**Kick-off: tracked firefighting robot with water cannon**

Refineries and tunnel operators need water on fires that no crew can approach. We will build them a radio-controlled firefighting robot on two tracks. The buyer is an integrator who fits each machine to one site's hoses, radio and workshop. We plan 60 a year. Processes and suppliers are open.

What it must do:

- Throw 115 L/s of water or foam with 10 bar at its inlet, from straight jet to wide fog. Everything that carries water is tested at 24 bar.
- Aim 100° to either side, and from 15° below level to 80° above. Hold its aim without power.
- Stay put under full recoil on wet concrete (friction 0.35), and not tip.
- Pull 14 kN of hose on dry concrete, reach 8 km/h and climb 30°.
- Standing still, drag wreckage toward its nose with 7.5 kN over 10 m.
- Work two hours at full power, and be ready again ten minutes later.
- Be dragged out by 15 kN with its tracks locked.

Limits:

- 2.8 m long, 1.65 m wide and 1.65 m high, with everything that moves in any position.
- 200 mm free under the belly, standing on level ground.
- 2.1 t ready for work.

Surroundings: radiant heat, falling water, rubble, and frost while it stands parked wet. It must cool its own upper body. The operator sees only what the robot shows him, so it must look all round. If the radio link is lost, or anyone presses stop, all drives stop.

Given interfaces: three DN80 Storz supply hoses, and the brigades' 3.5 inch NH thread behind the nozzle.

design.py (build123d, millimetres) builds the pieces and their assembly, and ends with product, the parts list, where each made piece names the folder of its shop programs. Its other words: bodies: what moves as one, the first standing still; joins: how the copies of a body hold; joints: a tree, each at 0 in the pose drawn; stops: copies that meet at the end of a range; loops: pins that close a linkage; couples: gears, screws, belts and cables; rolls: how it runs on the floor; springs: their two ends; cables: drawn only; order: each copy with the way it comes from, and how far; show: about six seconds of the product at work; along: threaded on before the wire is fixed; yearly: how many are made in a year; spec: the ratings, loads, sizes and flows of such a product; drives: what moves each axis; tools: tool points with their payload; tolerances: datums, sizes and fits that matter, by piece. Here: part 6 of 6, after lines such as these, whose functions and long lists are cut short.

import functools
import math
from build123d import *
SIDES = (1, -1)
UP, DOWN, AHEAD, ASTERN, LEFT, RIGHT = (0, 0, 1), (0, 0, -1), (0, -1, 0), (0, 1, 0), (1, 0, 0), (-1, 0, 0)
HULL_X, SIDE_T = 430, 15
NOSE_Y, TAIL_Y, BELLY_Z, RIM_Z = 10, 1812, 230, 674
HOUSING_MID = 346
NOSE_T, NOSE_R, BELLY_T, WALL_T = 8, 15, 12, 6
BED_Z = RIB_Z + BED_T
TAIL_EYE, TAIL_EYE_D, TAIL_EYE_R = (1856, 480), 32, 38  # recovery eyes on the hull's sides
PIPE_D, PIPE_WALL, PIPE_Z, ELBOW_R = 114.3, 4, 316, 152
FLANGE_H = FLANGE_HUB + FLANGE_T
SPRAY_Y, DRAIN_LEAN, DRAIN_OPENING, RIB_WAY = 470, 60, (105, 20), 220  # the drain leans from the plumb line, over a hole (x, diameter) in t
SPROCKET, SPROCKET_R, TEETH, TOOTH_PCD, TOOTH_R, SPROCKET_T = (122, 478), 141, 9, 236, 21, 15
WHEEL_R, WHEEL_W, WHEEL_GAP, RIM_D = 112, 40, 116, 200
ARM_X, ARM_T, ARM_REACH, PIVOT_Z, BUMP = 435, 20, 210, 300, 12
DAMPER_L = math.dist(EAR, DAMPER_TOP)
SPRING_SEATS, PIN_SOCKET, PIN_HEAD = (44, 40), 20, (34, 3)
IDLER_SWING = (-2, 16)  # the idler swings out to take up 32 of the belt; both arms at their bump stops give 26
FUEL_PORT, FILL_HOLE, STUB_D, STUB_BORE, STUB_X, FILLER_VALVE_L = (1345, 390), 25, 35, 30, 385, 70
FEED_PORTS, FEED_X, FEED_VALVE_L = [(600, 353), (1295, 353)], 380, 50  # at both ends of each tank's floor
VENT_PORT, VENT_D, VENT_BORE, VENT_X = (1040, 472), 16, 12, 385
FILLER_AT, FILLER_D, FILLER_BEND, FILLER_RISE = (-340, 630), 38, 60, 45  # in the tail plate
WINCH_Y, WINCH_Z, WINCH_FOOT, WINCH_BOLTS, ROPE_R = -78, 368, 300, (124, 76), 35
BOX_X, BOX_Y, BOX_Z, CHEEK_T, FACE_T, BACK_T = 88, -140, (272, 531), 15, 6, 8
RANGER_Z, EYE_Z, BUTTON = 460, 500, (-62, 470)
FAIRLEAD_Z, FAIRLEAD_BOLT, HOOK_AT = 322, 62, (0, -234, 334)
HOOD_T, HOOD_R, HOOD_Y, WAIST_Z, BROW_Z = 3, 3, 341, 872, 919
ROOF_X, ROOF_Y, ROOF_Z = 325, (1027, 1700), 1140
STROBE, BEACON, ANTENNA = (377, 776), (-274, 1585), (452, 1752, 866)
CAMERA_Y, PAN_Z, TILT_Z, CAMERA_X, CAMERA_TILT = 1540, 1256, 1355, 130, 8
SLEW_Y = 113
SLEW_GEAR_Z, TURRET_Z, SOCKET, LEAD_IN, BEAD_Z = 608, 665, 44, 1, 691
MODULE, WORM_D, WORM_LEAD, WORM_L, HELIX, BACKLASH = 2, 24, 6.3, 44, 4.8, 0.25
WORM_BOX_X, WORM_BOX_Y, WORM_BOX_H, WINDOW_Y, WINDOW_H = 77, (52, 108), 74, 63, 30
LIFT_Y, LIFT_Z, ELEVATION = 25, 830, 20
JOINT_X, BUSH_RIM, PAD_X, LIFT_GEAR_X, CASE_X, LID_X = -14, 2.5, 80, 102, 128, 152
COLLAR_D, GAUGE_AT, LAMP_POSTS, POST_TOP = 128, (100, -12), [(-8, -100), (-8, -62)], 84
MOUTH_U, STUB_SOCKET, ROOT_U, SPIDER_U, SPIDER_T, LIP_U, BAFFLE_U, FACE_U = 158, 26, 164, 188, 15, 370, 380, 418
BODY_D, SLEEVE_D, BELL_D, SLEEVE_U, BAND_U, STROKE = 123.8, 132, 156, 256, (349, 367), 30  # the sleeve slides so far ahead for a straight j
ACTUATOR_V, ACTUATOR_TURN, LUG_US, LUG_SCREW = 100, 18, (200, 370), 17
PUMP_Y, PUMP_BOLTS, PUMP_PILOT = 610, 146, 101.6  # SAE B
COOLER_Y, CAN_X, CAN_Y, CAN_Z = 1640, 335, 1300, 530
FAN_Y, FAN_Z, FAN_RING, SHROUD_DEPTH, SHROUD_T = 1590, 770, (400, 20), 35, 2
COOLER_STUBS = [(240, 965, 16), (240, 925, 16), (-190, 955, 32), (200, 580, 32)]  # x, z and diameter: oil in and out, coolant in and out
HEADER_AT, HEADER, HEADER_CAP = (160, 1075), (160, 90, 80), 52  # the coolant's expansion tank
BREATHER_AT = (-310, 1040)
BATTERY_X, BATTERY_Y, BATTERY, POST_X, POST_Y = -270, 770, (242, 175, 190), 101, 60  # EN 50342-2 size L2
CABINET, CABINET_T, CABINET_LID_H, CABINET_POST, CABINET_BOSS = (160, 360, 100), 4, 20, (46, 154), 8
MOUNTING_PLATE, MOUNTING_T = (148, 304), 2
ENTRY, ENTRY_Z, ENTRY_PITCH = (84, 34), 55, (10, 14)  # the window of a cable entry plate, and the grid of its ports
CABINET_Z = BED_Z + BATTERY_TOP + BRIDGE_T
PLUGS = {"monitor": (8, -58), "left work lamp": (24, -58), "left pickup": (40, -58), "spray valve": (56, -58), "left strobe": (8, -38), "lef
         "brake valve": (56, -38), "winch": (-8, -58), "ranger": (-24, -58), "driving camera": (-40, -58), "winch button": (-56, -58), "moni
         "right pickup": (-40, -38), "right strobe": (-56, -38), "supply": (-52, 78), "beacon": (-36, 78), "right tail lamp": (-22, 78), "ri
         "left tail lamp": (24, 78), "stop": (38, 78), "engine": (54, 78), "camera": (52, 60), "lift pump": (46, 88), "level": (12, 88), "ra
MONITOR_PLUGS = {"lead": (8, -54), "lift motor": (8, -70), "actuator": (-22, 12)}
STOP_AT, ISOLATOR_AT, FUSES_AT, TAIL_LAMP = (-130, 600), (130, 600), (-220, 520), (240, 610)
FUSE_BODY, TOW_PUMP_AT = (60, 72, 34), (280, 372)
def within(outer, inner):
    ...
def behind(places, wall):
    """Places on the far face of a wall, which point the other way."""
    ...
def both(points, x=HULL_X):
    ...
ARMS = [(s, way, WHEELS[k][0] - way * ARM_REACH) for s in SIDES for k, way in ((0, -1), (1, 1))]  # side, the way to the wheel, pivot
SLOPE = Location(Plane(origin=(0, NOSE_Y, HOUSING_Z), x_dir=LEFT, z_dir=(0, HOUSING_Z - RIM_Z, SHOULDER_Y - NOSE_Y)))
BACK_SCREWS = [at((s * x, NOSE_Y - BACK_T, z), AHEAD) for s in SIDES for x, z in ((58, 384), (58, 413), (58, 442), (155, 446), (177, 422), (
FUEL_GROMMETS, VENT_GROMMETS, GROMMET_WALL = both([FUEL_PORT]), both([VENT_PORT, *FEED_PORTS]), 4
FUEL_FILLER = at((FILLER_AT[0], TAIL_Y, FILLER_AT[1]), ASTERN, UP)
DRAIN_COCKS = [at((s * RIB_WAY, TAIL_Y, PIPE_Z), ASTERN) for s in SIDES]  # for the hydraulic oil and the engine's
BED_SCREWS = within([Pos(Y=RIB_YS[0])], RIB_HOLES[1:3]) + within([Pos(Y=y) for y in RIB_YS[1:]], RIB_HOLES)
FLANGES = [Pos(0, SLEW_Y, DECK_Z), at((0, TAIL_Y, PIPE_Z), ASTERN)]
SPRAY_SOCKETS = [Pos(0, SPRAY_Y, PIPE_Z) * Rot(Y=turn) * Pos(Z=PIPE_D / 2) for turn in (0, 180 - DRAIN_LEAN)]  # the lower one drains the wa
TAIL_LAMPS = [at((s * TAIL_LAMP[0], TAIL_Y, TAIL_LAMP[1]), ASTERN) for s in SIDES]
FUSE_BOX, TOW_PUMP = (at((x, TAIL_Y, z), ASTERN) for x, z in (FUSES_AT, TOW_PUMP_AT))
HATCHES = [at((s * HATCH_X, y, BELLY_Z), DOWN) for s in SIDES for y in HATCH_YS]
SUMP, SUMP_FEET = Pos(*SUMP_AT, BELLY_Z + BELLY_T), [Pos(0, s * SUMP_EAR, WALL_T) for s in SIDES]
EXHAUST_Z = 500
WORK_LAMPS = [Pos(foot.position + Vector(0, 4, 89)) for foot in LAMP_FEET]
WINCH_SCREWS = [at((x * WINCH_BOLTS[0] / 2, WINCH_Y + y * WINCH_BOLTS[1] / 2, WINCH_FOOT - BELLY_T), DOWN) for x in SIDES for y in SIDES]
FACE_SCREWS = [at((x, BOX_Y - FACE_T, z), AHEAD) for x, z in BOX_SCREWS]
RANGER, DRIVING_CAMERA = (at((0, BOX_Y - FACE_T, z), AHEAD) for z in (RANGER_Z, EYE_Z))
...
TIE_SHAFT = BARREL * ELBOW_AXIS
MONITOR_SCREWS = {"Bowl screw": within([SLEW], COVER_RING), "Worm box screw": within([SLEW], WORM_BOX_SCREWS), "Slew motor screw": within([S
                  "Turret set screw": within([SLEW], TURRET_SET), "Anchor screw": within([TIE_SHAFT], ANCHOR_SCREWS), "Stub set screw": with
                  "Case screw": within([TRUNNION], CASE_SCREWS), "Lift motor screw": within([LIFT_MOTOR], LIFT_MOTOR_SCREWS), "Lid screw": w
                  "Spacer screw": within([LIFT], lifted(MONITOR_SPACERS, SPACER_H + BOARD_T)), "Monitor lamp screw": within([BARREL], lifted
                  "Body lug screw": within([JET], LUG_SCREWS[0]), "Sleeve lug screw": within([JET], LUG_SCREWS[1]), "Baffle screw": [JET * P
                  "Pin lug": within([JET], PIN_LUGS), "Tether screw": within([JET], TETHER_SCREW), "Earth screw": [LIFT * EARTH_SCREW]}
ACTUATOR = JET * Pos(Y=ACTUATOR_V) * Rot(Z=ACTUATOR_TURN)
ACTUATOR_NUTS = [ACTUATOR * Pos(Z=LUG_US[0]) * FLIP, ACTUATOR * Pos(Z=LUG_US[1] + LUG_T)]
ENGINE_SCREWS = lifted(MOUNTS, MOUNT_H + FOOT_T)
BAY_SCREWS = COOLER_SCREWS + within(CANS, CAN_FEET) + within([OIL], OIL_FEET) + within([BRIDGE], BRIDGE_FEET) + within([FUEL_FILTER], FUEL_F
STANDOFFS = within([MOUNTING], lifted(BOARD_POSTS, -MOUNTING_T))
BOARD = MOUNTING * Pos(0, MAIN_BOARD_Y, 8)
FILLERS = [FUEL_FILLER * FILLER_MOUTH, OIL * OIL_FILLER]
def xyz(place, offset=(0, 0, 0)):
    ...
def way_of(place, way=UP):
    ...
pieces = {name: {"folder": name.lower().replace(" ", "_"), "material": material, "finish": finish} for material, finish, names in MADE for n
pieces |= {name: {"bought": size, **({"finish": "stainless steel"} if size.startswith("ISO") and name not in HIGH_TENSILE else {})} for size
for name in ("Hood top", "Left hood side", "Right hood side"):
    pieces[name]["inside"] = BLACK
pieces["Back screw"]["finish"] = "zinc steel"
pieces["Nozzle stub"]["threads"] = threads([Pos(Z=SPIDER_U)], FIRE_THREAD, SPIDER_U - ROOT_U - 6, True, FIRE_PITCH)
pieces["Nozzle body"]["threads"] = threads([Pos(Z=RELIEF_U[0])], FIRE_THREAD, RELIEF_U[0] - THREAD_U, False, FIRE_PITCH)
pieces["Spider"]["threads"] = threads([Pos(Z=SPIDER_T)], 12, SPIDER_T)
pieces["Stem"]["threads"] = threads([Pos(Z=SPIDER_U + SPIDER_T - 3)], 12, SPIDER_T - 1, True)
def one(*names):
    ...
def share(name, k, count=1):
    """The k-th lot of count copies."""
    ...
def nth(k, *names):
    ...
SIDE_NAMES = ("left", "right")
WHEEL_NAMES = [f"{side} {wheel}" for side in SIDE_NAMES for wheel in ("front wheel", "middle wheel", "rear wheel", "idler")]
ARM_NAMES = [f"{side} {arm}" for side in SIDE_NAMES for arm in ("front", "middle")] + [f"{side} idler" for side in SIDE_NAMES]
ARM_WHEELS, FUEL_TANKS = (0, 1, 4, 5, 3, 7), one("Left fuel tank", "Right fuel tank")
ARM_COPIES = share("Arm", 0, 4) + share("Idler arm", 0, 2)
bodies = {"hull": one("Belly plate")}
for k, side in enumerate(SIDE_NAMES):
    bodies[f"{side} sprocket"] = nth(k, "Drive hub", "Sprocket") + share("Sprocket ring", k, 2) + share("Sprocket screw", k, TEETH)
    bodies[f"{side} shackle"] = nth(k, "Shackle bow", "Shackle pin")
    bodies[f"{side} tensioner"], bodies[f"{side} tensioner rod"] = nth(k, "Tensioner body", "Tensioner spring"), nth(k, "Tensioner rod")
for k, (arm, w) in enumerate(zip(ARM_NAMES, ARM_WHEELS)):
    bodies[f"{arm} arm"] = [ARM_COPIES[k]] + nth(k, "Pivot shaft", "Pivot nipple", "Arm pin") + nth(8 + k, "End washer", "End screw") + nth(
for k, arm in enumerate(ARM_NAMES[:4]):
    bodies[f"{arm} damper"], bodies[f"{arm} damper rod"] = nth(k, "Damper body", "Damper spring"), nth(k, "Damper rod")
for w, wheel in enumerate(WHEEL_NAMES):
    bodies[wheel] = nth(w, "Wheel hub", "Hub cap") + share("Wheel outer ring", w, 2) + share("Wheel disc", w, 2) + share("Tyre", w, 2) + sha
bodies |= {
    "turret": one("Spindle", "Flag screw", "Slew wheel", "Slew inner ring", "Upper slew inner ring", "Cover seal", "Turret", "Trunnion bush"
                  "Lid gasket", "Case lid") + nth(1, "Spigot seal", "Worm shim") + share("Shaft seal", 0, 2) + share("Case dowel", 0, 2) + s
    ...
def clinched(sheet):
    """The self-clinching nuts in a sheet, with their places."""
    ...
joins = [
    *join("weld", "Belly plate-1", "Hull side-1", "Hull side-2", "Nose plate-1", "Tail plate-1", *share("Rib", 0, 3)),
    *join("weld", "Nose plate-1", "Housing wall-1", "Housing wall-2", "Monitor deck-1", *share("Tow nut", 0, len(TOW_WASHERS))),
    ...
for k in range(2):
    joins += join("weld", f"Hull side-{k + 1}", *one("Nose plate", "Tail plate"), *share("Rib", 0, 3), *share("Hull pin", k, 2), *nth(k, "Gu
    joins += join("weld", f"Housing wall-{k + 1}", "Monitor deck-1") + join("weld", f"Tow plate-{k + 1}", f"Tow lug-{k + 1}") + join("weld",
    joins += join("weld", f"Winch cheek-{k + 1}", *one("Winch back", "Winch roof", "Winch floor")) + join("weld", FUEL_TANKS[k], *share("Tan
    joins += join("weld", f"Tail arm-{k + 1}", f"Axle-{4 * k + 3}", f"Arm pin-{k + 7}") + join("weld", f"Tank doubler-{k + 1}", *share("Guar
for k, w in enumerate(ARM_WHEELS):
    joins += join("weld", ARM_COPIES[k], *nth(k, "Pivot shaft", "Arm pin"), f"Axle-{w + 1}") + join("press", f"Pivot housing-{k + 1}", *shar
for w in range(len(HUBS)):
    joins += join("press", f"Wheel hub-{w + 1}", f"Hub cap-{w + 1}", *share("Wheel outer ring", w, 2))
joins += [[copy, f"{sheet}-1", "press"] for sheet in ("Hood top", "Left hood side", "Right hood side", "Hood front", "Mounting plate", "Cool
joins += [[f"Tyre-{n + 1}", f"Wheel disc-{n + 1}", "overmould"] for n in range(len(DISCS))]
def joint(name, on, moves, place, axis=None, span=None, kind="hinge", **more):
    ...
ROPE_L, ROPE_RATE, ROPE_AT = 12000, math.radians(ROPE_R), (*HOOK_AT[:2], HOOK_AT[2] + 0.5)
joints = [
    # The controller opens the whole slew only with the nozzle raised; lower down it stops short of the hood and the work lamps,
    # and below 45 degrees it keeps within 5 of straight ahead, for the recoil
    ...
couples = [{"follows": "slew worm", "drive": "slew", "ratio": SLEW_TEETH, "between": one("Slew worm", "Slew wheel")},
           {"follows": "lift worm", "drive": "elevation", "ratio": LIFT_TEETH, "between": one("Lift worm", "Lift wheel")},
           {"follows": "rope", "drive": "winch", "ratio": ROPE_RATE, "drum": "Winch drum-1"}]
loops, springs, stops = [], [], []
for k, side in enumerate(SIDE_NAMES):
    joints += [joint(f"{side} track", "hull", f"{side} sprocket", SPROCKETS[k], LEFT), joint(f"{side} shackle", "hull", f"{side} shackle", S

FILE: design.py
for k, (arm, (_, way, _)) in enumerate(zip(ARM_NAMES, ARMS)):
    joints += [joint(f"{arm} arm", "hull", f"{arm} arm", PIVOTS[k], (way, 0, 0), (0, BUMP)), joint(f"{arm} damper", "hull", f"{arm} damper", DAMPERS[k], LEFT),
               joint(f"{arm} damper rod", f"{arm} damper", f"{arm} damper rod", DAMPERS[k] * Pos(Z=-120), span=(0, DAMPER_STROKE), kind="slide")]
    loops.append({"between": [f"{arm} damper rod", f"{arm} arm"], "at": xyz(ARM_PINS[k]), "axis": LEFT})
    springs.append({"copy": f"Damper spring-{k + 1}", "from": [f"{arm} damper", xyz(DAMPERS[k], (0, 0, -SPRING_SEATS[0]))], "to": [f"{arm} damper rod", xyz(DAMPERS[k], (0, 0, SPRING_SEATS[1] - DAMPER_L))]})
    stops.append({"joint": f"{arm} arm", "at": BUMP, "between": nth(k, "Damper rod", "Damper body")})
# The tensioner keeps 2.5 kN in the belt at rest, and 1.5 kN with both road wheels at their bump stops
for k, side in enumerate(SIDE_NAMES):
    arm, strut, place = f"{side} idler arm", f"{side} tensioner", TENSIONERS[k]
    joints += [joint(arm, "hull", arm, PIVOTS[4 + k], RIGHT, IDLER_SWING), joint(strut, "hull", strut, place, LEFT),
               joint(f"{strut} rod", strut, f"{strut} rod", place * Pos(Z=-135), span=(TENSIONER_L - TENSIONER_OPEN, TENSIONER_L - TENSIONER_SHUT), kind="slide")]
    loops.append({"between": [f"{strut} rod", arm], "at": xyz(ARM_PINS[4 + k]), "axis": LEFT})
    springs.append({"copy": f"Tensioner spring-{k + 1}", "from": [strut, xyz(place, (0, 0, -SPRING_SEATS[0]))], "to": [f"{strut} rod", xyz(place, (0, 0, SPRING_SEATS[1] - TENSIONER_L))]})
    stops.append({"joint": arm, "at": IDLER_SWING[0], "between": nth(k, "Tensioner rod", "Tensioner body")})
for w, wheel in enumerate(WHEEL_NAMES):
    joints.append(joint(wheel, f"{ARM_NAMES[ARM_WHEELS.index(w)]} arm" if w in ARM_WHEELS else "hull", wheel, HUBS[w], LEFT))
    couples.append({"follows": wheel, "drive": f"{SIDE_NAMES[w // 4]} track", "between": [f"Tyre-{2 * w + 1}", f"Sprocket ring-{w // 4 * 2 + 1}"], "belt": f"Track-{w // 4 + 1}"})


def put(names, way=None, travel=0, **more):
    return [{"put": [names] if isinstance(names, str) else list(names), **({"from": list(way), "travel": travel} if way else {}), **more}]


def screw(name, places, travel, first=0, count=None, before=None):
    """Steps that bring each copy in along its own axis, after the move that before gives for its place; those that come the same way share a step."""
    lots = {}
    for n, place in list(enumerate(places))[first:first + (count or len(places))]:
        lots.setdefault((tuple(way_of(place)), before and before(place.position)), []).append(f"{name}-{n + 1}")
    return [step for (way, move), names in lots.items() for step in (put(names, path=[[v * travel for v in way], list(move)]) if move else put(names, way, travel))]


def fasten(name, travel):
    return screw(name, MONITOR_SCREWS[name], travel)


def clinch(sheet):
    lots = {}
    for copy, place in clinched(sheet):
        lots.setdefault(tuple(way_of(place)), []).append(copy)
    return [step for way, names in lots.items() for step in put(names, way, 6)]


def group(name, way, travel, *steps, **more):
    return [{"group": name, "steps": [step for lot in steps for step in lot]}, *put(f"@{name}", way, travel, **more)]


def hull_steps():
    beside_main = lambda travel: [[v * travel for v in way_of(SPRAY_SOCKETS[1])], [40, 0, 0], [0, 200, 0], [0, 0, 450]]
    steps = put("Belly plate-1") + put(share("Rib", 0, 3), UP, 60) + put("Water main-1", ASTERN, 1600) + put("Spray socket-1", UP, 40) + put("Spray socket-2", path=beside_main(6)) + put("Pipe elbow-1", AHEAD, 60)
    for k, out in enumerate((LEFT, RIGHT)):
        steps += put(nth(k, "Hull side"), out, 60) + put(share("Hull pin", k, 2) + nth(k, "Guard post"), out, 40)
    steps += put("Tail plate-1", ASTERN, 60) + put("Pipe flange-2", ASTERN, 40) + group("filler", ASTERN, 70, put("Filler bend-1"), put(one("Filler neck", "Filler cap"), way_of(FILLERS[0]), 20))
    steps += group("nose", AHEAD, 450, put("Nose plate-1"), put(share("Tow nut", 0, len(TOW_WASHERS)), ASTERN, 12))
    steps += put("Housing wall-1", RIGHT, 200) + put("Housing wall-2", LEFT, 200)
    steps += put("Monitor deck-1", UP, 260) + put("Pipe flange-1", UP, 40) + screw("Hull grommet", HULL_GROMMETS, 20)
    steps += screw("Fuel grommet", FUEL_GROMMETS, 20) + screw("Vent grommet", VENT_GROMMETS, 20) + screw("Clip screw", CLIP_SCREWS, 15, 0, 8) + put(share("Drain cock", 0, 2), ASTERN, 50) + put(["Panel nut-4", "Panel nut-5"], path=[[0, -130, 0], [0, 0, 450]])
    steps += put("Tow pump-1", ASTERN, 50) + put("Panel nut-7", path=[[0, -36, 0], [RIB_WAY - TOW_PUMP_AT[0], 0, PIPE_Z - TOW_PUMP_AT[1]], [0, -94, 0], [0, 0, 450]])
    return steps + put("Spray valve-1", path=[[0, 0, 20], [0, 130, 0], [0, 0, 300]]) + put("Drain valve-1", path=beside_main(13))


def pin_steps(eyes, out):
    return put([f"Damper pin-{n + 1}" for n in eyes], out, 50) + put([f"Eye screw-{n + 1}" for n in eyes], out, 65)


def flange_steps(first, aside):
    sideways = lambda p: (math.copysign(aside, p.X), 0, 0)
    return screw("Flange washer", FLANGE_WASHERS, 10, first, 8, sideways) + screw("Flange bolt", FLANGE_BOLTS, 42, first, 8, sideways)


def damper_steps(a, out, *between):
    """The middle damper comes up between hull and tank, by the moves between."""
    return put(nth(a, "Damper body", "Damper rod", "Damper spring"), path=[*between, [300 * out[0], 0, 0]]) + pin_steps((a, 4 + a), out)


def tyred(n, way=None, travel=0):
    """A disc with the tyre that is cured onto it."""
    return group(f"tyred disc {n + 1}", way, travel, put(nth(n, "Wheel disc")), put(nth(n, "Tyre"), LEFT, WHEEL_W + 5))


def running_gear_steps(k):
    """The idler swings free until the track is on; then its tensioner is pinned in, squeezed in a spring clamp."""
    out, inward = (LEFT, RIGHT)[k], (RIGHT, LEFT)[k]
    steps = put(nth(k, "Drive motor", "Drive hub"), out, 150) + screw("Drive screw", DRIVE_SCREWS, 40, 8 * k, 8) + put(nth(2 * k, "Sprocket ring"), out, 160) + put(nth(k, "Sprocket"), out, 140)
    for a in (2 * k, 2 * k + 1, 4 + k):
        steps += group(f"pivot {a + 1}", inward, 40, put(nth(a, "Pivot housing")), screw("Pivot bush", PIVOT_BUSHES, 50, 2 * a, 2), put(nth(a, "Pivot wiper"), out, 15))
        steps += screw("Pivot screw", PIVOT_SCREWS, 110, 4 * a, 4, lambda p: (0, 0, 450))
        steps += group(f"arm {a + 1}", out, 130, put(ARM_COPIES[a]), put(nth(a, "Pivot shaft"), inward, 40), put(nth(a, "Arm pin") + nth(ARM_WHEELS[a], "Axle"), out, 30))
        steps += put(nth(8 + a, "End washer"), inward, 20) + put(nth(8 + a, "End screw"), inward, 30) + put(nth(a, "Pivot nipple"), out, 12)
    steps += group(f"tail arm {k + 1}", out, 40, put(nth(k, "Tail arm")), put(nth(4 * k + 2, "Axle") + nth(6 + k, "Arm pin"), out, 30)) + screw("Tail arm screw", TAIL_ARM_SCREWS, 45, 4 * k, 4) + put(share("Tail arm dowel", k, 2), out, 45)
    steps += group(f"fuel tank {k + 1}", out, 320, put(FUEL_TANKS[k]), put(nth(2 * k, "Tank end"), AHEAD, 30), put(nth(2 * k + 1, "Tank end"), ASTERN, 30), put(nth(k, "Tank doubler"), out, 20),
                   put(share("Guard boss", k, 4), out, 20), put(nth(k, "Track skid"), UP, 20), put(nth(k, "Tank stub", "Vent stub") + share("Feed stub", k, 2), inward, 20))
    steps += put(share("Tank screw", k, 4), out, 25) + put(share("Feed valve", k, 2) + nth(k, "Filler valve"), path=[[30 * inward[0], 0, 0], [0, 50, 0], [0, 0, 450]])
    steps += damper_steps(2 * k, out) + damper_steps(2 * k + 1, out, [0, -60, 0], [0, 0, 15], [0, -190, 0], [0, 0, -240])
    wheels = range(4 * k, 4 * k + 4)
    for w in wheels:
        steps += group(f"wheel {w + 1}", out, 200, tyred(2 * w + 1), put(nth(w, "Wheel hub"), out, 40), put(share("Disc screw", 2 * w + 1, 4), inward, 30),
                       put(nth(2 * w + 1, "Wheel inner ring", "Wheel outer ring"), inward, 30), put(nth(w, "Bearing spacer"), out, 160), put(nth(2 * w, "Wheel inner ring", "Wheel outer ring"), out, 30))
        steps += put(nth(w, "End washer"), out, 20) + put(nth(w, "End screw"), out, 30) + put(nth(w, "Hub cap"), out, 20)
    steps += put(nth(k, "Track"), out, 330) + put(nth(k, "Tensioner body", "Tensioner rod", "Tensioner spring"), out, 300) + pin_steps((8 + k, 10 + k), out)
    steps += put(nth(2 * k + 1, "Sprocket ring"), out, 90) + put(share("Sprocket screw", k, TEETH), out, 170)
    for w in wheels:
        steps += tyred(2 * w, out, 90) + put(share("Disc screw", 2 * w, 4), out, 30)
    return steps + group(f"guard {k + 1}", out, 60, put(nth(k, "Guard")), put(nth(k, "Guard rim", "Guard spine"), inward, 30)) + put(share("Guard screw", k, 5), out, 20)


def bay_steps():
    steps = group("sump", UP, 450, put("Sump floor-1"), put("Sump wall-1", UP, 20), put("Sump top-1", UP, 20), screw("Sump elbow", SUMP_ELBOWS, 12), put("Fuel outlet-1", RIGHT, 105), put("Level sensor-1", RIGHT, 12))
    steps += put(share("Sump screw", 0, 2), UP, 20) + put(share("Belly hatch", 0, len(HATCHES)), DOWN, 20) + screw("Hatch screw", HATCH_SCREWS, 20)
    steps += group("deck", UP, 300, put("Machinery deck-1"), put(share("Battery stop", 0, 2), UP, 15)) + screw("Deck screw", BED_SCREWS, 20)
    steps += put(share("Engine mount", 0, 4) + one("Deck grommet", "Battery mat"), UP, 20) + put("Fuse box-1", ASTERN, 50) + put(share("Fuse box screw", 0, 2), ASTERN, 15)
    steps += put("Fuel filter-1", UP, 300) + screw("Bay screw", BAY_SCREWS, 20, len(BAY_SCREWS) - 2)
    steps += group("power unit", UP, 300, put("Engine-1"), put("Pump-1", AHEAD, 60), screw("Pump screw", PUMP_SCREWS, 40)) + screw("Engine screw", ENGINE_SCREWS, 30)
    steps += group("cooler", None, 0, put("Cooler-1"), group("cooler bulkhead", AHEAD, 70, put("Cooler bulkhead-1"), clinch("Cooler bulkhead")), screw("Bulkhead screw", BULKHEAD_SCREWS, 15),
                   put(one("Header tank", "Vent valve"), AHEAD, 20), put(share("Header screw", 0, 2), AHEAD, 15), put("Panel nut-8", ASTERN, 15), path=[[0, 0, 2], [0, 27, 0], [0, 0, 650]])
    steps += put(one("Silencer", "Air cleaner"), UP, 600) + put(share("Battery", 0, 2), UP, 300) + put("Battery bridge-1", UP, 300)
    steps += group("oil tank", UP, 300, put("Oil tank floor-1"), put("Oil tank wall-1", UP, 30), put("Oil tank wall-2", UP, 420), put("Oil tank top-1", UP, 30), put(["Oil filter-1", "Oil neck-1", "Oil cap-1"], UP, 260),
                   put(share("Filter screw", 0, 2), UP, 20), put("Oil drain-1", DOWN, 12)) + screw("Bay screw", BAY_SCREWS, 20, 0, len(BAY_SCREWS) - 2)
    steps += group("control box", UP, 120, put("Control box-1"), screw("Entry plate", CABINET_ENTRIES, 15)) + put(share("Box screw", 0, 4), UP, 90)
    steps += group("mounting plate", UP, 110, put("Mounting plate-1"), clinch("Mounting plate"), put(share("Standoff", 0, len(STANDOFFS)), DOWN, 12)) + put(share("Plate screw", 0, 4), UP, 12)
    steps += put(["Main board-1", *share("Radio", 0, 2)], UP, 110) + put(share("Board screw", 0, len(STANDOFFS)) + share("Radio screw", 0, 4), UP, 12) + put("Control lid-1", UP, 40) + screw("Control lid screw", CABINET_LID, 30)
    steps += put(one("Stop button", "Isolator"), ASTERN, 50) + put(share("Panel nut", 0, 2), AHEAD, 35)
    return steps + put("Flange gasket-2", ASTERN, 20) + put("Inlet-1", ASTERN, 20) + flange_steps(8, 260)


def nose_steps():
    steps = group("winch box", AHEAD, 40, put("Winch back-1"), put(share("Winch cheek", 0, 2), AHEAD, 20), put("Winch roof-1", UP, 30), put("Winch floor-1", DOWN, 40)) + screw("Back screw", BACK_SCREWS, 20)
    steps += put("Cheek grommet-1", LEFT, 20) + put("Winch button-1", RIGHT, 60) + put("Panel nut-3", LEFT, 35) + screw("Clip screw", CLIP_SCREWS, 15, 8, 2) + put(one("Winch", "Winch end cap", "Winch clutch", "Winch drum"), AHEAD, 130) + screw("Winch screw", WINCH_SCREWS, 25)
    steps += group("winch face", AHEAD, 40, put("Winch face-1"), put(one("Fairlead frame", "Fairlead rollers"), AHEAD, 20), put(one("Ranger", "Driving camera"), AHEAD, 20),
                   put(share("Fairlead screw", 0, 2) + share("Ranger screw", 0, 2), ASTERN, 20), screw("Clip screw", CLIP_SCREWS, 15, 10)) + screw("Face screw", FACE_SCREWS, 20) + put(one("Hook", "Pull strap"), AHEAD, 40)
    for k in range(2):
        steps += group(f"tow plate {k + 1}", AHEAD, 20, put(nth(k, "Tow plate")), put(nth(k, "Tow lug"), AHEAD, 20)) + put(share("Tow washer", k, 4), AHEAD, 10) + put(share("Tow screw", k, 4), AHEAD, 25)
        steps += put(nth(k, "Shackle bow"), AHEAD, 50) + put(nth(k, "Shackle pin"), (LEFT, RIGHT)[k], 50)
        steps += group(f"housing cover {k + 1}", way_of(SLOPE), 30, put(nth(k, "Housing cover")), put(nth(k, "Work lamp foot", "Work lamp", "Work lamp lens"), UP, 20), screw("Lamp screw", LAMP_SCREWS, 20, k, 1))
    return steps + screw("Cover screw", COVER_SCREWS, 20)


def monitor_steps():
    jet, back, over = way_of(JET), way_of(JET, DOWN), way_of(JET, ASTERN)
    rings = lambda name, k: nth(k, f"{name} inner ring", f"{name} outer ring")
    steps = put("Flange gasket-1", UP, 20) + group("base", UP, 40, put("Monitor base-1"), put("Swivel seal-1", UP, 130)) + flange_steps(0, 110)
    steps += group("spindle", UP, 135, put("Spindle-1"), put("Slew wheel-1", UP, 120), put(rings("Slew", 0), DOWN, 50), put(rings("Upper slew", 0), UP, 80), put("Cover seal-1", UP, 55),
                   put("Spigot seal-2", UP, 25), put("Flag screw-1", LEFT, 10))
    steps += put("Bowl cover-1", UP, 70) + fasten("Bowl screw", 20) + put("Home switch-1", LEFT, 20)
    steps += group("slew drive", AHEAD, 40, put("Worm box-1"), group("slew worm", RIGHT, 160, put("Slew worm-1"), put(rings("Worm", 0), LEFT, 15), put(rings("Worm", 1), RIGHT, 40)), put("Worm shim-1", RIGHT, 40))
    steps += fasten("Worm box screw", 50) + put("Grease nipple-1", AHEAD, 12)
    steps += put(one("Slew motor", "Slew motor output"), RIGHT, 30) + fasten("Slew motor screw", 20) + put("Distributor-1", LEFT, 20) + put("Distributor screw-1", LEFT, 35)
    steps += group("turret", UP, 60, put("Turret-1"), put("Shaft seal-1", RIGHT, 80), put("Shaft seal-2", LEFT, 30), put("Trunnion seal-1", RIGHT, 30), put("Trunnion bush-1", RIGHT, 30), put("Taper cup-1", LEFT, 20),
                   put(share("Case dowel", 0, 2), LEFT, 15)) + fasten("Turret set screw", 25)
    steps += group("barrel", RIGHT, 160, put("Barrel-1"), put("Trunnion-1", LEFT, 40), put("Tie shaft-1", LEFT, 130), fasten("Anchor screw", 130), put(share("Anchor dowel", 0, 2), LEFT, 130),
                   group("stub", jet, 45, put("Nozzle stub-1"), put("Spigot seal-1", back, 15), put("Root seal-1", jet, 30)), fasten("Stub set screw", 25),
                   put(one("Gauge", "Monitor lamp", "Monitor lamp lens"), way_of(BARREL), 20), fasten("Monitor lamp screw", 15))
    steps += put("Taper cone-1", LEFT, 70) + screw("Key", within([TIE_SHAFT], KEYS), 10) + put("Lift case-1", LEFT, 60) + fasten("Case screw", 50) + fasten("Earth screw", 12) + put(rings("Worm", 2), UP, 95)
    steps += put("Lift wheel-1", LEFT, 55) + put("Shaft nut-1", LEFT, 25) + put("Magnet-1", LEFT, 10)
    steps += group("lift worm", UP, 95, put("Lift worm-1"), put(rings("Worm", 3), UP, 40), lead=WORM_LEAD, at=xyz(LIFT_WORM)) + put("Worm shim-2", UP, 30)
    steps += put(one("Lift motor", "Lift motor output"), UP, 30) + fasten("Lift motor screw", 35) + put("Override knob-1", UP, 15) + screw("Gland", within([LIFT], CASE_GLANDS), 12)
    steps += put(share("Board spacer", 0, 4), LEFT, 10) + put("Monitor board-1", LEFT, 10) + fasten("Spacer screw", 10) + put("Lid gasket-1", LEFT, 15) + put("Case lid-1", LEFT, 30) + fasten("Lid screw", 40)
    steps += group("nozzle", jet, 40, put("Nozzle body-1"), group("stem", back, 220, put("Spider-1"), put("Stem-1", jet, 20)), put("Baffle-1", jet, 40), fasten("Baffle screw", 55), put("Sleeve seal-1", jet, 50),
                   put("Nozzle sleeve-1", jet, 170), put("Bumper band-1", jet, 75), fasten("Pin lug", 10), fasten("Tether screw", 10))
    steps += group("actuator", over, 30, put(one("Actuator", "Actuator rod")), put("Body lug-1", back, 30), put("Sleeve lug-1", jet, 30), screw("Actuator nut", ACTUATOR_NUTS, 15))
    return steps + fasten("Body lug screw", 25) + fasten("Sleeve lug screw", 20)


def hood_steps():
    sheet = lambda name, way, travel: group(name.lower(), way, travel, put(f"{name}-1"), clinch(name))
    steps = group("hood", UP, 520, put("Hood top-1"), clinch("Hood top"), sheet("Left hood side", LEFT, 120), sheet("Right hood side", RIGHT, 120), put("Grille-1", DOWN, 260), sheet("Hood front", AHEAD, 180),
                  screw("Spray head", SPRAYS, 25), screw("Spray nut", behind(SPRAYS, HOOD_T), 20), put(one("Beacon", "Beacon dome"), UP, 20), screw("Beacon screw", BEACON_SCREWS, 15),
                  put("Vent cowl-1", RIGHT, 20), put("Panel nut-6", LEFT, 15))
    steps += screw("Hood strap", STRAPS, 20) + screw("Strap screw", STRAP_SCREWS, 15)
    for k, (side, out) in enumerate((("Left", LEFT), ("Right", RIGHT))):
        steps += group(f"{side} rack", out, 30, put(f"{side} rack wall-1"), put(f"{side} rack floor-1", UP, 190))
        steps += put(nth(k, "Front flank panel", "Rear flank panel", "Antenna grommet"), out, 20)
        steps += group(f"antenna {k + 1}", out, 30, put(nth(k, "Antenna bracket")), put(nth(k, "Antenna"), UP, 15), put(nth(k, "Antenna nut"), DOWN, 12))
    steps += screw("Rack screw", RACK_SCREWS, 15) + screw("Bracket screw", BRACKET_SCREWS, 15) + put("Bonnet panel-1", UP, 20) + screw("Panel screw", PANEL_SCREWS, 12)
    steps += [step for k, place in enumerate(MARKERS) for step in put(nth(k, "Marker lamp", "Marker lens"), way_of(place), 15)] + screw("Marker screw", MARKER_SCREWS, 15)
    return steps + put(one("Camera base", "Camera head", "Camera pods", "Infrared window", "Camera window"), UP, 30) + screw("Camera screw", CAMERA_SCREWS, 18, before=lambda p: (0, math.copysign(200, p.Y - CAMERA_Y), 0))


def cable(d, *corners, finish="black rubber", body="hull"):
    """A lead through corners, which are rounded to 3.5 diameters. The name of a body among them takes the points that follow."""
    stations = []
    for corner in corners:
        if isinstance(corner, str):
            body = corner
        else:
            stations.append((body, Vector(*corner)))
    ways = [(b - a).normalized() for (_, a), (_, b) in zip(stations, stations[1:])]
    through = [(*stations[0], ways[0])]
    for (body, corner), before, after in zip(stations[1:], ways, ways[1:]):
        half = math.radians(before.get_angle(after)) / 2
        setback, middle = 3.5 * d * math.tan(half), (after - before) * (1.75 * d * (1 / math.cos(half) - 1) / max(math.sin(half), 1e-6))
        through += [(body, corner - before * setback, before), (body, corner + middle, (before + after).normalized()), (body, corner + after * setback, after)] if half > 0.1 else [(body, corner, (before + after).normalized())]
    return {"d": d, "finish": finish, "through": [[body, [round(v, 1) for v in point], [round(v, 3) for v in way]] for body, point, way in through + [(*stations[-1], ways[-1])]]}


def coiled(start, guide, turns, r, end, side):
    """A spiral cord wound round a guide line, between two plain leads. Its turns stay with the first lead's body."""
    line, body, steps = Edge.make_spline([Vector(p) for p in guide]), start["through"][-1][0], 6 * turns
    points = []
    for k in range(steps + 1):
        along = line % (k / steps)
        points.append(line @ (k / steps) + along.cross(Vector(side)).normalized().rotate(Axis((0, 0, 0), along), 60 * k) * r)
    wound = [[body, [round(v, 1) for v in p], [round(v, 3) for v in (b - a).normalized()]] for a, p, b in zip(points, points[1:], points[2:])]
    return {**start, "through": start["through"] + wound + end["through"]}


def way_out(port, out):
    """Through a port of the control box's front (out = -1) or back entry plate."""
    (lane, row), wall = PORTS[port], BATTERY_Y + out * CABINET[1] / 2
    return [(BATTERY_X + lane * ENTRY_PITCH[0], wall + out * run, CABINET_Z + ENTRY_Z + row * ENTRY_PITCH[1]) for run in (-24, 36)]


def rise(name, z, dx=0):
    """Up from a plug on the main board to the height z."""
    x, y, foot = xyz(BOARD * Pos(*PLUGS[name]), (dx, 0, 3))
    return [(x, y, foot), (x, y, z)]


def plug(name, dx=0, port=None):
    """The corners from a plug on the main board out of the control box."""
    out = way_out(port or name, math.copysign(1, PLUGS[name][1]))
    return [*rise(name, out[0][2], dx), *out]


def dive(name, z):
    """Out of the box's front, and up or down to the height z."""
    corners = plug(name)
    return [*corners, (*corners[-1][:2], z)]


def to_nose(x, z):
    return [(math.copysign(90, x), 430, z), (math.copysign(90, x), 44, z), (x, 44, z)]


def aft(name, z):
    """Out of the box's back, and along the right wall to the tail."""
    corners = plug(name)
    return [*corners, (-400, corners[-1][1] + 40, z), (-400, 1738, z)]


def mirrored(s, *points):
    return [(s * x, y, z) for x, y, z in points]


def hose_tail(port, run=0):
    """The end of an elbow on the collector, or a point so far beyond it."""
    return xyz(SUMP * port, (28 + run, 0, 17))


def through_deck(dx, dy, *zs):
    return [(FUEL_WAY[0] + dx, FUEL_WAY[1] + dy, z) for z in zs]


# Each lead's port: lane and row, in pitches from the middle of its entry plate
PORTS = {name: (x / 16, -0.5 if y < -50 else 0.5) for name, (x, y) in PLUGS.items() if y < 0}
PORTS |= {"supply": (-3.5, -0.5), "beacon": (-2.5, -0.5), "right tail lamp": (-1.5, -0.5), "left tail lamp": (1.5, -0.5), "stop": (2.5, -0.5), "engine": (3.5, -0.5),
          "earth": (-3.5, 0.5), "right antenna": (-2.5, 0.5), "level": (0.5, 0.5), "lift pump": (1.5, 0.5), "left antenna": (2.5, 0.5), "camera": (3.5, 0.5)}
MINUS, LINK_FROM, LINK_TO, PLUS = (xyz(battery * post) for battery in BATTERIES for post in (MINUS_POST, PLUS_POST))  # the link joins the first one's plus to the second one's minus
STUB_ENDS, VENT_ENDS = ([(s * x, *port) for s in SIDES] for x, port in ((STUB_X - FILLER_VALVE_L, FUEL_PORT), (VENT_X, VENT_PORT)))
OIL_IN, OIL_OUT, COOLANT_IN, COOLANT_OUT = ((x, COOLER_Y - SHROUD_DEPTH - FAN_RING[1], z) for x, z, _ in COOLER_STUBS)
SWITCH_Y, FUSE_Y = TAIL_Y - WALL_T - 30, TAIL_Y - FUSE_BODY[2]
DISTRIBUTOR_X = WORM_BOX_X + 11
HOT, STEEL_HOSE = {"finish": "#a3121a rubber"}, {"finish": "stainless steel"}

# Electrics
# 24 V rail: two 12 V batteries in series, through the 300 A isolator. It feeds the starter and the fuse box: 60 A for the winch (40 A, by its own contactor),
#   30 A for the lead to the main board. The 55 A alternator charges the batteries through an 80 A fuse on their side of the isolator, so opening it stops the robot
#   and leaves the alternator on the batteries. The batteries' minus is bolted to the engine block.
# Main board: a fuse for each branch. Always live: controller 2 A, radios 2 A, sensors 2 A, lamps and spray valve 7.5 A.
# Drive rail, 24 V 13 A: through the 16 A relays K1 and K2 and a pair of transistors, in series. The stop has two channels, each through its own contact of the button and of the left radio:
#   one feeds the plus of K1's coil, the other the minus of K2's, so a short between them blows the fuse. The controller reads both channels, both relays' contacts and the rail.
#   It turns the transistors off before the contacts part, and on, softly, only after they have closed, all readings agree and the operator has reset; so the contacts switch no current.
#   Behind them: monitor 7.5 A (6 A), camera head 5 A (2.5 A),
#   and 7.5 A for the pump solenoids (two at a time, 0.7 A each), the brake valve (1 A; the brakes close without it), the winch's contactor, the engine's run input and the lift pump.
# Every output switches the plus, by one of four fourfold 60 V 1.75 A drivers, and shuts off when shorted, so a lead that chafes to the hull starts nothing.
# Inputs: two speed pickups, fuel level, the winch button and the four of the stop circuit. CAN: radios, ranger, camera head, monitor, and the engine's controller, which glows, starts and governs it
#   and reports its speed, coolant temperature and oil pressure.
# 5 V rail, 1 A: a converter on each board, for its controller, CAN transceiver and angle sensor.
# Monitor board: the slew motor and the lift motor (2.5 A each) each have a bridge of four 60 V transistors with a gate driver, the nozzle actuator (1 A) has a bridge in one chip;
#   all three limit at 3.6 A. It reads the motors' encoders and the home switch. The slew motor and the home switch reach it
#   through the distributor and the lower spiral cord, 4 x 1 mm2 for supply and motor and 6 x 0.25 mm2. The fan is driven by the engine's belt.
# Fuel: the sealed filler in the tail fills each tank through a flap. Both ends of each tank drain through a cock and a flap into the collector, so a third of their fuel feeds it on 35 degrees, and a holed tank
#   empties alone. The lift pump draws from the collector and the engine returns to it; its sensor reads the tanks' head, and then the reserve. All three breathe through the roll-over valve.
# The leads and spray hoses of the hood part at sealed plugs and push-in couplings behind the flank panels.
# Hoses, exhaust pipes and the winch rope stand in this list too; all are drawn without their terminals, plugs, tees, end fittings and ties
cables = [
    cable(10, LINK_FROM, (*LINK_FROM[:2], 668), (*LINK_TO[:2], 668), LINK_TO, **HOT),
    cable(10, PLUS, (*PLUS[:2], 700), (-402, 1000, 700), (-402, 1730, 700), (-250, 1730, 700), (ISOLATOR_AT[0] - 5, 1730, ISOLATOR_AT[1]), (ISOLATOR_AT[0] - 5, SWITCH_Y, ISOLATOR_AT[1]), **HOT),
    cable(10, (ISOLATOR_AT[0] + 5, SWITCH_Y, ISOLATOR_AT[1]), (ISOLATOR_AT[0] + 5, 1730, ISOLATOR_AT[1]), (324, 1730, 676), (324, 1500, 676), (195, 1430, 620), (195, 1360, 620), **HOT),
    cable(10, MINUS, (*MINUS[:2], 770), (MINUS[0], 1000, 770), (-250, 1110, 770), (-135, 1110, 770)),
    cable(7, (234, 1450, 750), (336, 1450, 750), (336, 1560, 684), (336, 1745, 684), (FUSES_AT[0] + 14, 1745, FUSES_AT[1]), (FUSES_AT[0] + 14, FUSE_Y, FUSES_AT[1]), **HOT),  # alternator
    cable(7, (FUSES_AT[0] - 14, FUSE_Y, FUSES_AT[1]), (FUSES_AT[0] - 14, 1725, FUSES_AT[1]), (ISOLATOR_AT[0] - 5, 1725, ISOLATOR_AT[1] + 6), (ISOLATOR_AT[0] - 5, SWITCH_Y, ISOLATOR_AT[1] + 6), **HOT),
    cable(7, (ISOLATOR_AT[0] + 5, SWITCH_Y, ISOLATOR_AT[1] - 6), (ISOLATOR_AT[0] + 5, 1740, ISOLATOR_AT[1] - 6), (FUSES_AT[0], 1740, FUSES_AT[1] - 24), (FUSES_AT[0], FUSE_Y, FUSES_AT[1] - 24), **HOT),
    cable(6, *plug("supply", -3), (-400, 1030, 740), (-400, 1700, 740), (-400, 1745, 575), (FUSES_AT[0] - 14, 1745, FUSES_AT[1] + 24), (FUSES_AT[0] - 14, FUSE_Y, FUSES_AT[1] + 24), **HOT),
    cable(6, *plug("supply", 3, "earth"), (-260, 1110, 720), (-135, 1110, 720)),
    cable(7, (FUSES_AT[0] + 14, FUSE_Y, FUSES_AT[1] + 24), (FUSES_AT[0] + 14, 1738, FUSES_AT[1] + 24), (-402, 1738, 560), (-402, 1690, 645), (-402, 550, 645), (-402, 550, 490), *to_nose(-5, 446)[:2], (5, 44, 438),
          (5, -25, 438), (25, -58, 474), (130, -58, 474), (194, -78, 460), (194, -78, 414)),
    cable(7, MINUS, (*MINUS[:2], 680), (MINUS[0], 550, 680), (MINUS[0], 550, 480), *to_nose(-4, 438), (-4, -25, 438), (25, -66, 470), (150, -66, 470), (186, -120, 440), (186, -160, 370), (186, -126, 346)),
    cable(4, *dive("winch", 500), *to_nose(-1, 431), (-1, -25, 431), (25, -60, 464), (120, -60, 464), (120, -70, 405)),

    cable(4, *dive("ranger", 500), *to_nose(-3, 426), (-3, -40, 426), (0, -100, RANGER_Z), xyz(RANGER)),
    cable(4, *dive("driving camera", 500), *to_nose(-3, 425)[:2], (3, 44, 425), (3, -30, 425), (0, -90, EYE_Z), xyz(DRIVING_CAMERA, (0, 0, -14))),
    cable(4, *dive("winch button", 500), *to_nose(-8, 430), (-8, -25, 430), (-10, *BUTTON), xyz(WINCH_BUTTON, (0, 0, -CHEEK_T - 30))),
    cable(5, *dive("spray valve", 540), (0, SPRAY_Y, 540), (0, SPRAY_Y, PIPE_Z + PIPE_D / 2 + 108)),
    *[cable(5, *plug(name), (-130, 554, 750), (-130, y, z), (x, y, z)) for name, x, y, z in (("left pump", -85, 860, 744), ("right pump", -85, 720, 744), ("brake valve", -40, 645, 750))],
    cable(5, *plug("stop"), (-400, 1030, 720), (-400, 1738, 720), (STOP_AT[0], 1738, STOP_AT[1]), (STOP_AT[0], SWITCH_Y, STOP_AT[1])),
    cable(5, *plug("engine"), (-250, 1140, 740), (-170, 1140, 740), (-170, 1180, 740)),
    cable(4, *plug("lift pump"), (-236, 1110, 680), (-236, 1270, 660), (-236, 1270, BED_Z + 190)),
    cable(4, *plug("level"), *through_deck(-5, -10, 600, 385), (-345, 935, 330), xyz(SUMP * LEVEL_SENSOR, (0, 0, 75)), xyz(SUMP * LEVEL_SENSOR, (0, 0, 44))),
    cable(4, *rise("radio stop", CABINET_Z + ENTRY_Z), xyz(MOUNTING * RADIOS[0], (-14, -30, ENTRY_Z - CABINET_BOSS - MOUNTING_T)), xyz(MOUNTING * RADIOS[0], (-14, -30, 30))),
    cable(4, *plug("beacon"), (BEACON[0], 1100, 1060), (*BEACON, 1060), (*BEACON, ROOF_Z)),
    cable(7, *plug("camera"), (-240, 1100, 1080), (0, CAMERA_Y, 1080), (0, CAMERA_Y, ROOF_Z)),
    cable(8, *dive("monitor", 610), (205, 440, 610), (205, 290, 610), (150, 200, 590), (150, 40, 595), (WORM_BOX_X + 22, 40, 595)),
    # The lamp's lead is a spiral cord in the recess, which gives 200 as the monitor turns and dips; from there it runs straight to the lamp
    coiled(cable(4, *dive("monitor lamp", 615), (-195, 400, 615), (-195, 318, 615)), [(-195, 306, 612), (-194, 275, 618), (-191, 256, 650)], 14, 9,
           cable(4, (-189, 248, 668), "barrel", xyz(BARREL, (-70, -120, 100)), xyz(BARREL, (-40, -100, POST_TOP + 36)), xyz(BARREL, (10, -99, POST_TOP + 36))), LEFT),
    cable(5, (-119, 200, SLEW_GEAR_Z), (-119, 250, SLEW_GEAR_Z), (150, 250, 570), (160, 25, 575), (DISTRIBUTOR_X, 25, 560), (DISTRIBUTOR_X, 25, SLEW_GEAR_Z - 24)),
    cable(4, xyz(SLEW * HOME_SWITCH, (0, 0, 26)), (135, SLEW_Y, HOME_SWITCH.position.Z), (135, 22, 612), (WORM_BOX_X + 22, 22, 612)),
    cable(5, xyz(LIFT_MOTOR, (0, 72, -160)), xyz(LIFT_MOTOR, (0, 72, -192)), xyz(LIFT * CASE_GLANDS[1], (0, 0, 51)), xyz(LIFT * CASE_GLANDS[1], (0, 0, -25)),
          (CASE_X + 3, LIFT_Y + MONITOR_PLUGS["lift motor"][0], LIFT_Z + MONITOR_PLUGS["lift motor"][1]), body="turret"),
    coiled(cable(9, (CASE_X + 1, LIFT_Y + MONITOR_PLUGS["lead"][0], LIFT_Z + MONITOR_PLUGS["lead"][1]), xyz(LIFT * CASE_GLANDS[0], (0, 0, -20)), xyz(LIFT * CASE_GLANDS[0], (0, 0, 28)), body="turret"),
           [(118, 8, 694), (135, -10, 652), (135, -35, 615), (105, -45, 598)], 12, 17, cable(9, (DISTRIBUTOR_X, -15, 600), (DISTRIBUTOR_X, 10.6, 600)), LEFT),
    coiled(cable(5, (CASE_X + 6, LIFT_Y - 22, LIFT_Z + 12), (116, LIFT_Y - 22, LIFT_Z + 12), (116, LIFT_Y - 22, LIFT_Z + 74), body="turret"),
           [(116, -8, 912), (112, -60, 945), (100, -110, 975), (88, -140, 1000)], 24, 9, cable(5, xyz(ACTUATOR, (48, 8, LUG_US[0] + 44)), xyz(ACTUATOR, (22, 8, LUG_US[0] + 46)), body="barrel"), LEFT),
    {"d": 5, "finish": "zinc steel", "through": [["hull", [0, WINCH_Y - 17, ROPE_AT[2]], AHEAD], ["hull", ROPE_AT, AHEAD], ["hook", [*HOOK_AT[:2], HOOK_AT[2] - 4], DOWN]]},  # winch rope
    cable(19, (184, 840, 876), (112, 840, 876), (128, 790, 660), (58, 790, 660)),  # suction hose
    cable(16, (0, 915, 720), (0, 915, 860), (240, 1000, OIL_IN[2]), OIL_IN),  # case drain to the cooler
    cable(16, OIL_OUT, (240, 1540, OIL_OUT[2]), (330, 1460, OIL_OUT[2]), (365, 840, 876), (296, 840, 876)),  # and back to the filter
    cable(32, (-110, 1490, 940), (-190, 1500, COOLANT_IN[2]), COOLANT_IN), cable(32, (135, 1480, 590), (200, 1505, COOLANT_OUT[2]), COOLANT_OUT),  # coolant
    cable(16, xyz(HEADER_TANK, (-40, -30, HEADER[2])), (92, 1485, 1045), (92, 1485, 950)), cable(8, xyz(HEADER_TANK, (-60, 25, HEADER[2])), (100, 1515, 1100), (92, 1515, 1040), (92, 1515, 950)),  # its make-up and bleed lines
    cable(45, (CAN_X, CAN_Y + 165, EXHAUST_Z), (CAN_X, TAIL_Y + 40, EXHAUST_Z), **STEEL_HOSE),  # tail pipe
    cable(38, xyz(FUEL_FILLER, (0, 0, -40)), (FILLER_AT[0], 1690, FILLER_AT[1]), (FILLER_AT[0], 1505, 348), (-230, 1410, 360), (-200, *FUEL_PORT)),  # filler hose
    cable(38, STUB_ENDS[0], (220, *FUEL_PORT), *[(x, FUEL_PORT[0], 396) for x in (90, -90)], (-220, *FUEL_PORT), STUB_ENDS[1]),  # and its branches to both tanks
    cable(10, hose_tail(FUEL_OUTLET), hose_tail(FUEL_OUTLET, 40), *through_deck(-8, 2, 395, 600), xyz(FUEL_FILTER, (0, -160, 170)), xyz(FUEL_FILTER, (0, -62, 170))),  # suction
    cable(10, xyz(FUEL_FILTER, (20, 0, 190)), xyz(FUEL_FILTER, (20, 0, 250))),  # to the injection pump
    cable(10, (-200, 1200, 700), (-245, 1200, 700), *through_deck(3, 8, 560, 395), hose_tail(SUMP_RETURN, 25), hose_tail(SUMP_RETURN)),  # and back
    cable(18, VENT_ENDS[0], (310, *VENT_PORT), (310, VENT_PORT[0], 860), (-310, VENT_PORT[0], 860), (-310, *VENT_PORT), VENT_ENDS[1]),  # the tanks' vent line
    cable(10, hose_tail(SUMP_VENT), *through_deck(6, -6, hose_tail(SUMP_VENT)[2], 560), (-225, VENT_PORT[0], 780), (-225, VENT_PORT[0], 860)),  # the collector's
    cable(12, (-240, VENT_PORT[0], 860), (BREATHER_AT[0], 1200, 880), xyz(VENT_VALVE, (0, -130, 22)), xyz(VENT_VALVE, (0, -70, 22))),  # and on to the roll-over valve
    cable(8, xyz(TOW_PUMP, (-5, 0, -WALL_T - 30)), xyz(TOW_PUMP, (-5, 0, -130)), (198, 1480, 330), (198, 1200, 330), (90, 900, 350), (90, 900, 470), (30, 900, 520), (30, 900, 560)),  # tow release
    cable(8, xyz(TOW_PUMP, (5, 0, -WALL_T - 30)), xyz(TOW_PUMP, (5, 0, -110)), (RIB_WAY, 1640, PIPE_Z)),  # it draws from the oil tank's drain hose
    cable(16, xyz(OIL * OIL_DRAIN, (30, 0, 26)), (RIB_WAY, 1000, 404), (RIB_WAY, 1180, PIPE_Z), xyz(DRAIN_COCKS[0], (0, 0, -WALL_T - 30))),  # oil drains
    cable(16, (-60, 1460, 450), (-60, 1460, 390), (-RIB_WAY, 1600, PIPE_Z), xyz(DRAIN_COCKS[1], (0, 0, -WALL_T - 30))),
]
for s, side, k in zip(SIDES, SIDE_NAMES, (0, 1)):
    lamp, radio = WORK_LAMPS[k].position, xyz(MOUNTING * RADIOS[k])
    cables += [
        cable(6, *dive(f"{side} work lamp", 605), *mirrored(s, (196 + 4 * k, 400, 605), (196 + 4 * k, 250, 605), (225, 225, 705), (HOUSING_MID, lamp.Y + 60, 705), (HOUSING_MID, lamp.Y + 21, 705))),
        cable(4, *dive(f"{side} strobe", STROBE[1]), (s * STROBE[0], 530, STROBE[1]), xyz(STROBES[k])),
        cable(5, *dive(f"{side} pickup", 580), *mirrored(s, (385, 480, 580), (385, SPROCKET[0], 580), (385, SPROCKET[0], SPROCKET[1] + 63))),
        cable(4, *aft(f"{side} tail lamp", 680 + 6 * s), (s * TAIL_LAMP[0], 1750, TAIL_LAMP[1] + 20), (s * TAIL_LAMP[0], 1785, TAIL_LAMP[1]), xyz(TAIL_LAMPS[k])),
        cable(4, *rise(f"{side} radio", CABINET_Z + ENTRY_Z), (radio[0], radio[1] - 25, CABINET_Z + ENTRY_Z), (radio[0], radio[1] - 25, radio[2] + 30)),
        cable(4, (radio[0], radio[1] + 25, radio[2] + 30), (radio[0], radio[1] + 25, CABINET_Z + ENTRY_Z + 7), *way_out(f"{side} antenna", 1), (-395, 1060, 755), (-395, 1690, 755), (-380, *ANTENNA_LEAD),
              (s * ANTENNA[0], *ANTENNA_LEAD), xyz(ANTENNAS[k], (0, 0, -9))),
        *[cable(19, *mirrored(s, (30, PUMP_Y - 14, z), (30, 510, z), (337, 470, port), (337, SPROCKET[0] + 66, port))) for z, port in ((590, 462), (635, 494))],  # closed circuit
        cable(10, *mirrored(s, (22, PUMP_Y + 6, 745), (22, 565, 745), (55, 545, 545), (314, 440, SPROCKET[1]), (314, SPROCKET[0] + 66, SPROCKET[1]))),  # brake release
        cable(10, *mirrored(s, (30, PUMP_Y, 680), (30, 550, 680), (360, 490, SPROCKET[1]), (360, SPROCKET[0] + 66, SPROCKET[1]))),  # the motor's case drain
        cable(45, *mirrored(s, (172, CAN_Y + 40, 873), (CAN_X, CAN_Y + 40, 760), (CAN_X, CAN_Y + 40, CAN_Z + 95)), **(STEEL_HOSE if s > 0 else {})),  # exhaust and intake
    ]
for stub, port in zip(FEED_STUBS, SUMP_FEEDS):  # the four feeds fall to the collector; those from the left pass under the water main
    start, end = xyz(stub, (0, 0, -FEED_VALVE_L)), hose_tail(port)
    x = math.copysign(RIB_WAY + 20, start[0])
    under = [(u, end[1], BELLY_Z + BELLY_T + 8) for u in (70, -40)] * (x > 0)
    cables.append(cable(12, start, (x, start[1], PIPE_Z + 4), (x, end[1], PIPE_Z), *under, end))
for k, head in enumerate(SPRAYS):  # water for the spray heads
    x, z = math.copysign(3, head.position.X), PIPE_Z + PIPE_D / 2 + 48 + 6 * (k % 2)
    cables.append(cable(6, (x, SPRAY_Y + 34, z), (x, 540 + 8 * (k % 2), z), (x, 540 + 8 * (k % 2), 915), *[(head.position.X, 1000, 1050)] * (k > 3), xyz(head, (0, 0, -55)), xyz(head, (0, 0, -20)), finish="#2a5fae plastic"))

product = {
    "name": "Tracked firefighting robot",
    "yearly": 60,
    "pieces": pieces,
    "bodies": bodies,
    "joins": joins,
    "joints": joints,
    "stops": stops,
    "loops": loops,
    "couples": couples,
    "springs": springs,
    "cables": cables,
    "tolerances": {"together": [["Tail arm", "Hull side"], ["Tie shaft", "Barrel"]]},  # their dowels take shear: the holes are reamed through both pieces once the screws are tight
    "rolls": {"along": AHEAD, "wheels": [[WHEEL_NAMES[w], f"Tyre-{2 * w + 1}"] for w in (2, 6)], "driven_by": "left rear wheel"},
    "drives": [
        *[{"joint": f"{side} track", "by": nth(k, "Drive motor", "Drive hub"), "rated": 1100, "peak": 1500, "speed": 984, "brake": True} for k, side in enumerate(SIDE_NAMES)],
        {"joint": "slew", "by": one("Slew motor", "Slew motor output"), "rated": 70, "peak": 105, "speed": 12},  # through a worm of 42% that locks itself, as does the next
        {"joint": "elevation", "by": one("Lift motor", "Lift motor output"), "rated": 90, "peak": 110, "speed": 8},
        {"joint": "pattern", "by": one("Actuator", "Actuator rod"), "rated": 600, "peak": 800, "speed": 8},
        {"joint": "pan", "by": one("Camera base", "Camera head"), "rated": 4, "peak": 6, "speed": 40},
        {"joint": "tilt", "by": one("Camera head", "Camera pods"), "rated": 4, "peak": 6, "speed": 20},
        {"joint": "winch", "by": one("Winch", "Winch drum"), "rated": 290, "peak": 350, "speed": 120, "brake": True},  # 13 kN on the first layer
    ],
    "tools": [{"on": "Nozzle sleeve-1", "at": xyz(JET, (0, 0, FACE_U)), "payload_kg": 3}],  # the water in the barrel and nozzle
    "order": hull_steps() + running_gear_steps(0) + running_gear_steps(1) + bay_steps() + nose_steps() + monitor_steps() + hood_steps(),
    "show": [
        {"move": {"left track": 360, "right track": 360, "pan": 50}, "seconds": 1.5},
        {"move": {"elevation": 45, "slew": 60, "pattern": STROKE, "tilt": 25, "pan": 60}, "seconds": 1.5},
        {"light": True, "seconds": 0.3},
        {"move": {"slew": -60, "pattern": -STROKE, "pan": -60}, "seconds": 2},
        {"move": {"slew": 0, "elevation": 0, "pattern": 0, "pan": 0, "tilt": 0, "winch": 10}, "seconds": 1.5},
    ],
    "spec": {
        "grams": 1900000,
        "volts": 24,
        "flows": [{"of": "water", "bar": 10, "in": xyz(FLANGES[1], (0, 0, FLANGE_H + 200)), "out": xyz(JET, (0, 58, FACE_U - 10)), "bore": 8}],  # 115 L/s: bends and spider take 2.5 bar, the baffle's 13 mm ring gap the rest
        "loads": [{"on": "Nozzle body-1", "newtons": 5400, "way": way_of(JET, DOWN)}, *[{"on": lug, "newtons": 7000, "way": AHEAD} for lug in share("Tow lug", 0, 2)],
                  *[{"on": f"Hull side-{k + 1}", "newtons": 15000, "way": ASTERN, "at": xyz(eye)} for k, eye in enumerate(both([TAIL_EYE], HULL_X - SIDE_T / 2))],
                  *[{"in": copy, "bar": 24} for copy in one("Water main", "Turret", "Barrel", "Nozzle body")]],  # the jet's recoil, a 14 kN tow, recovery on locked tracks by either eye, and the test pressure
    },
}
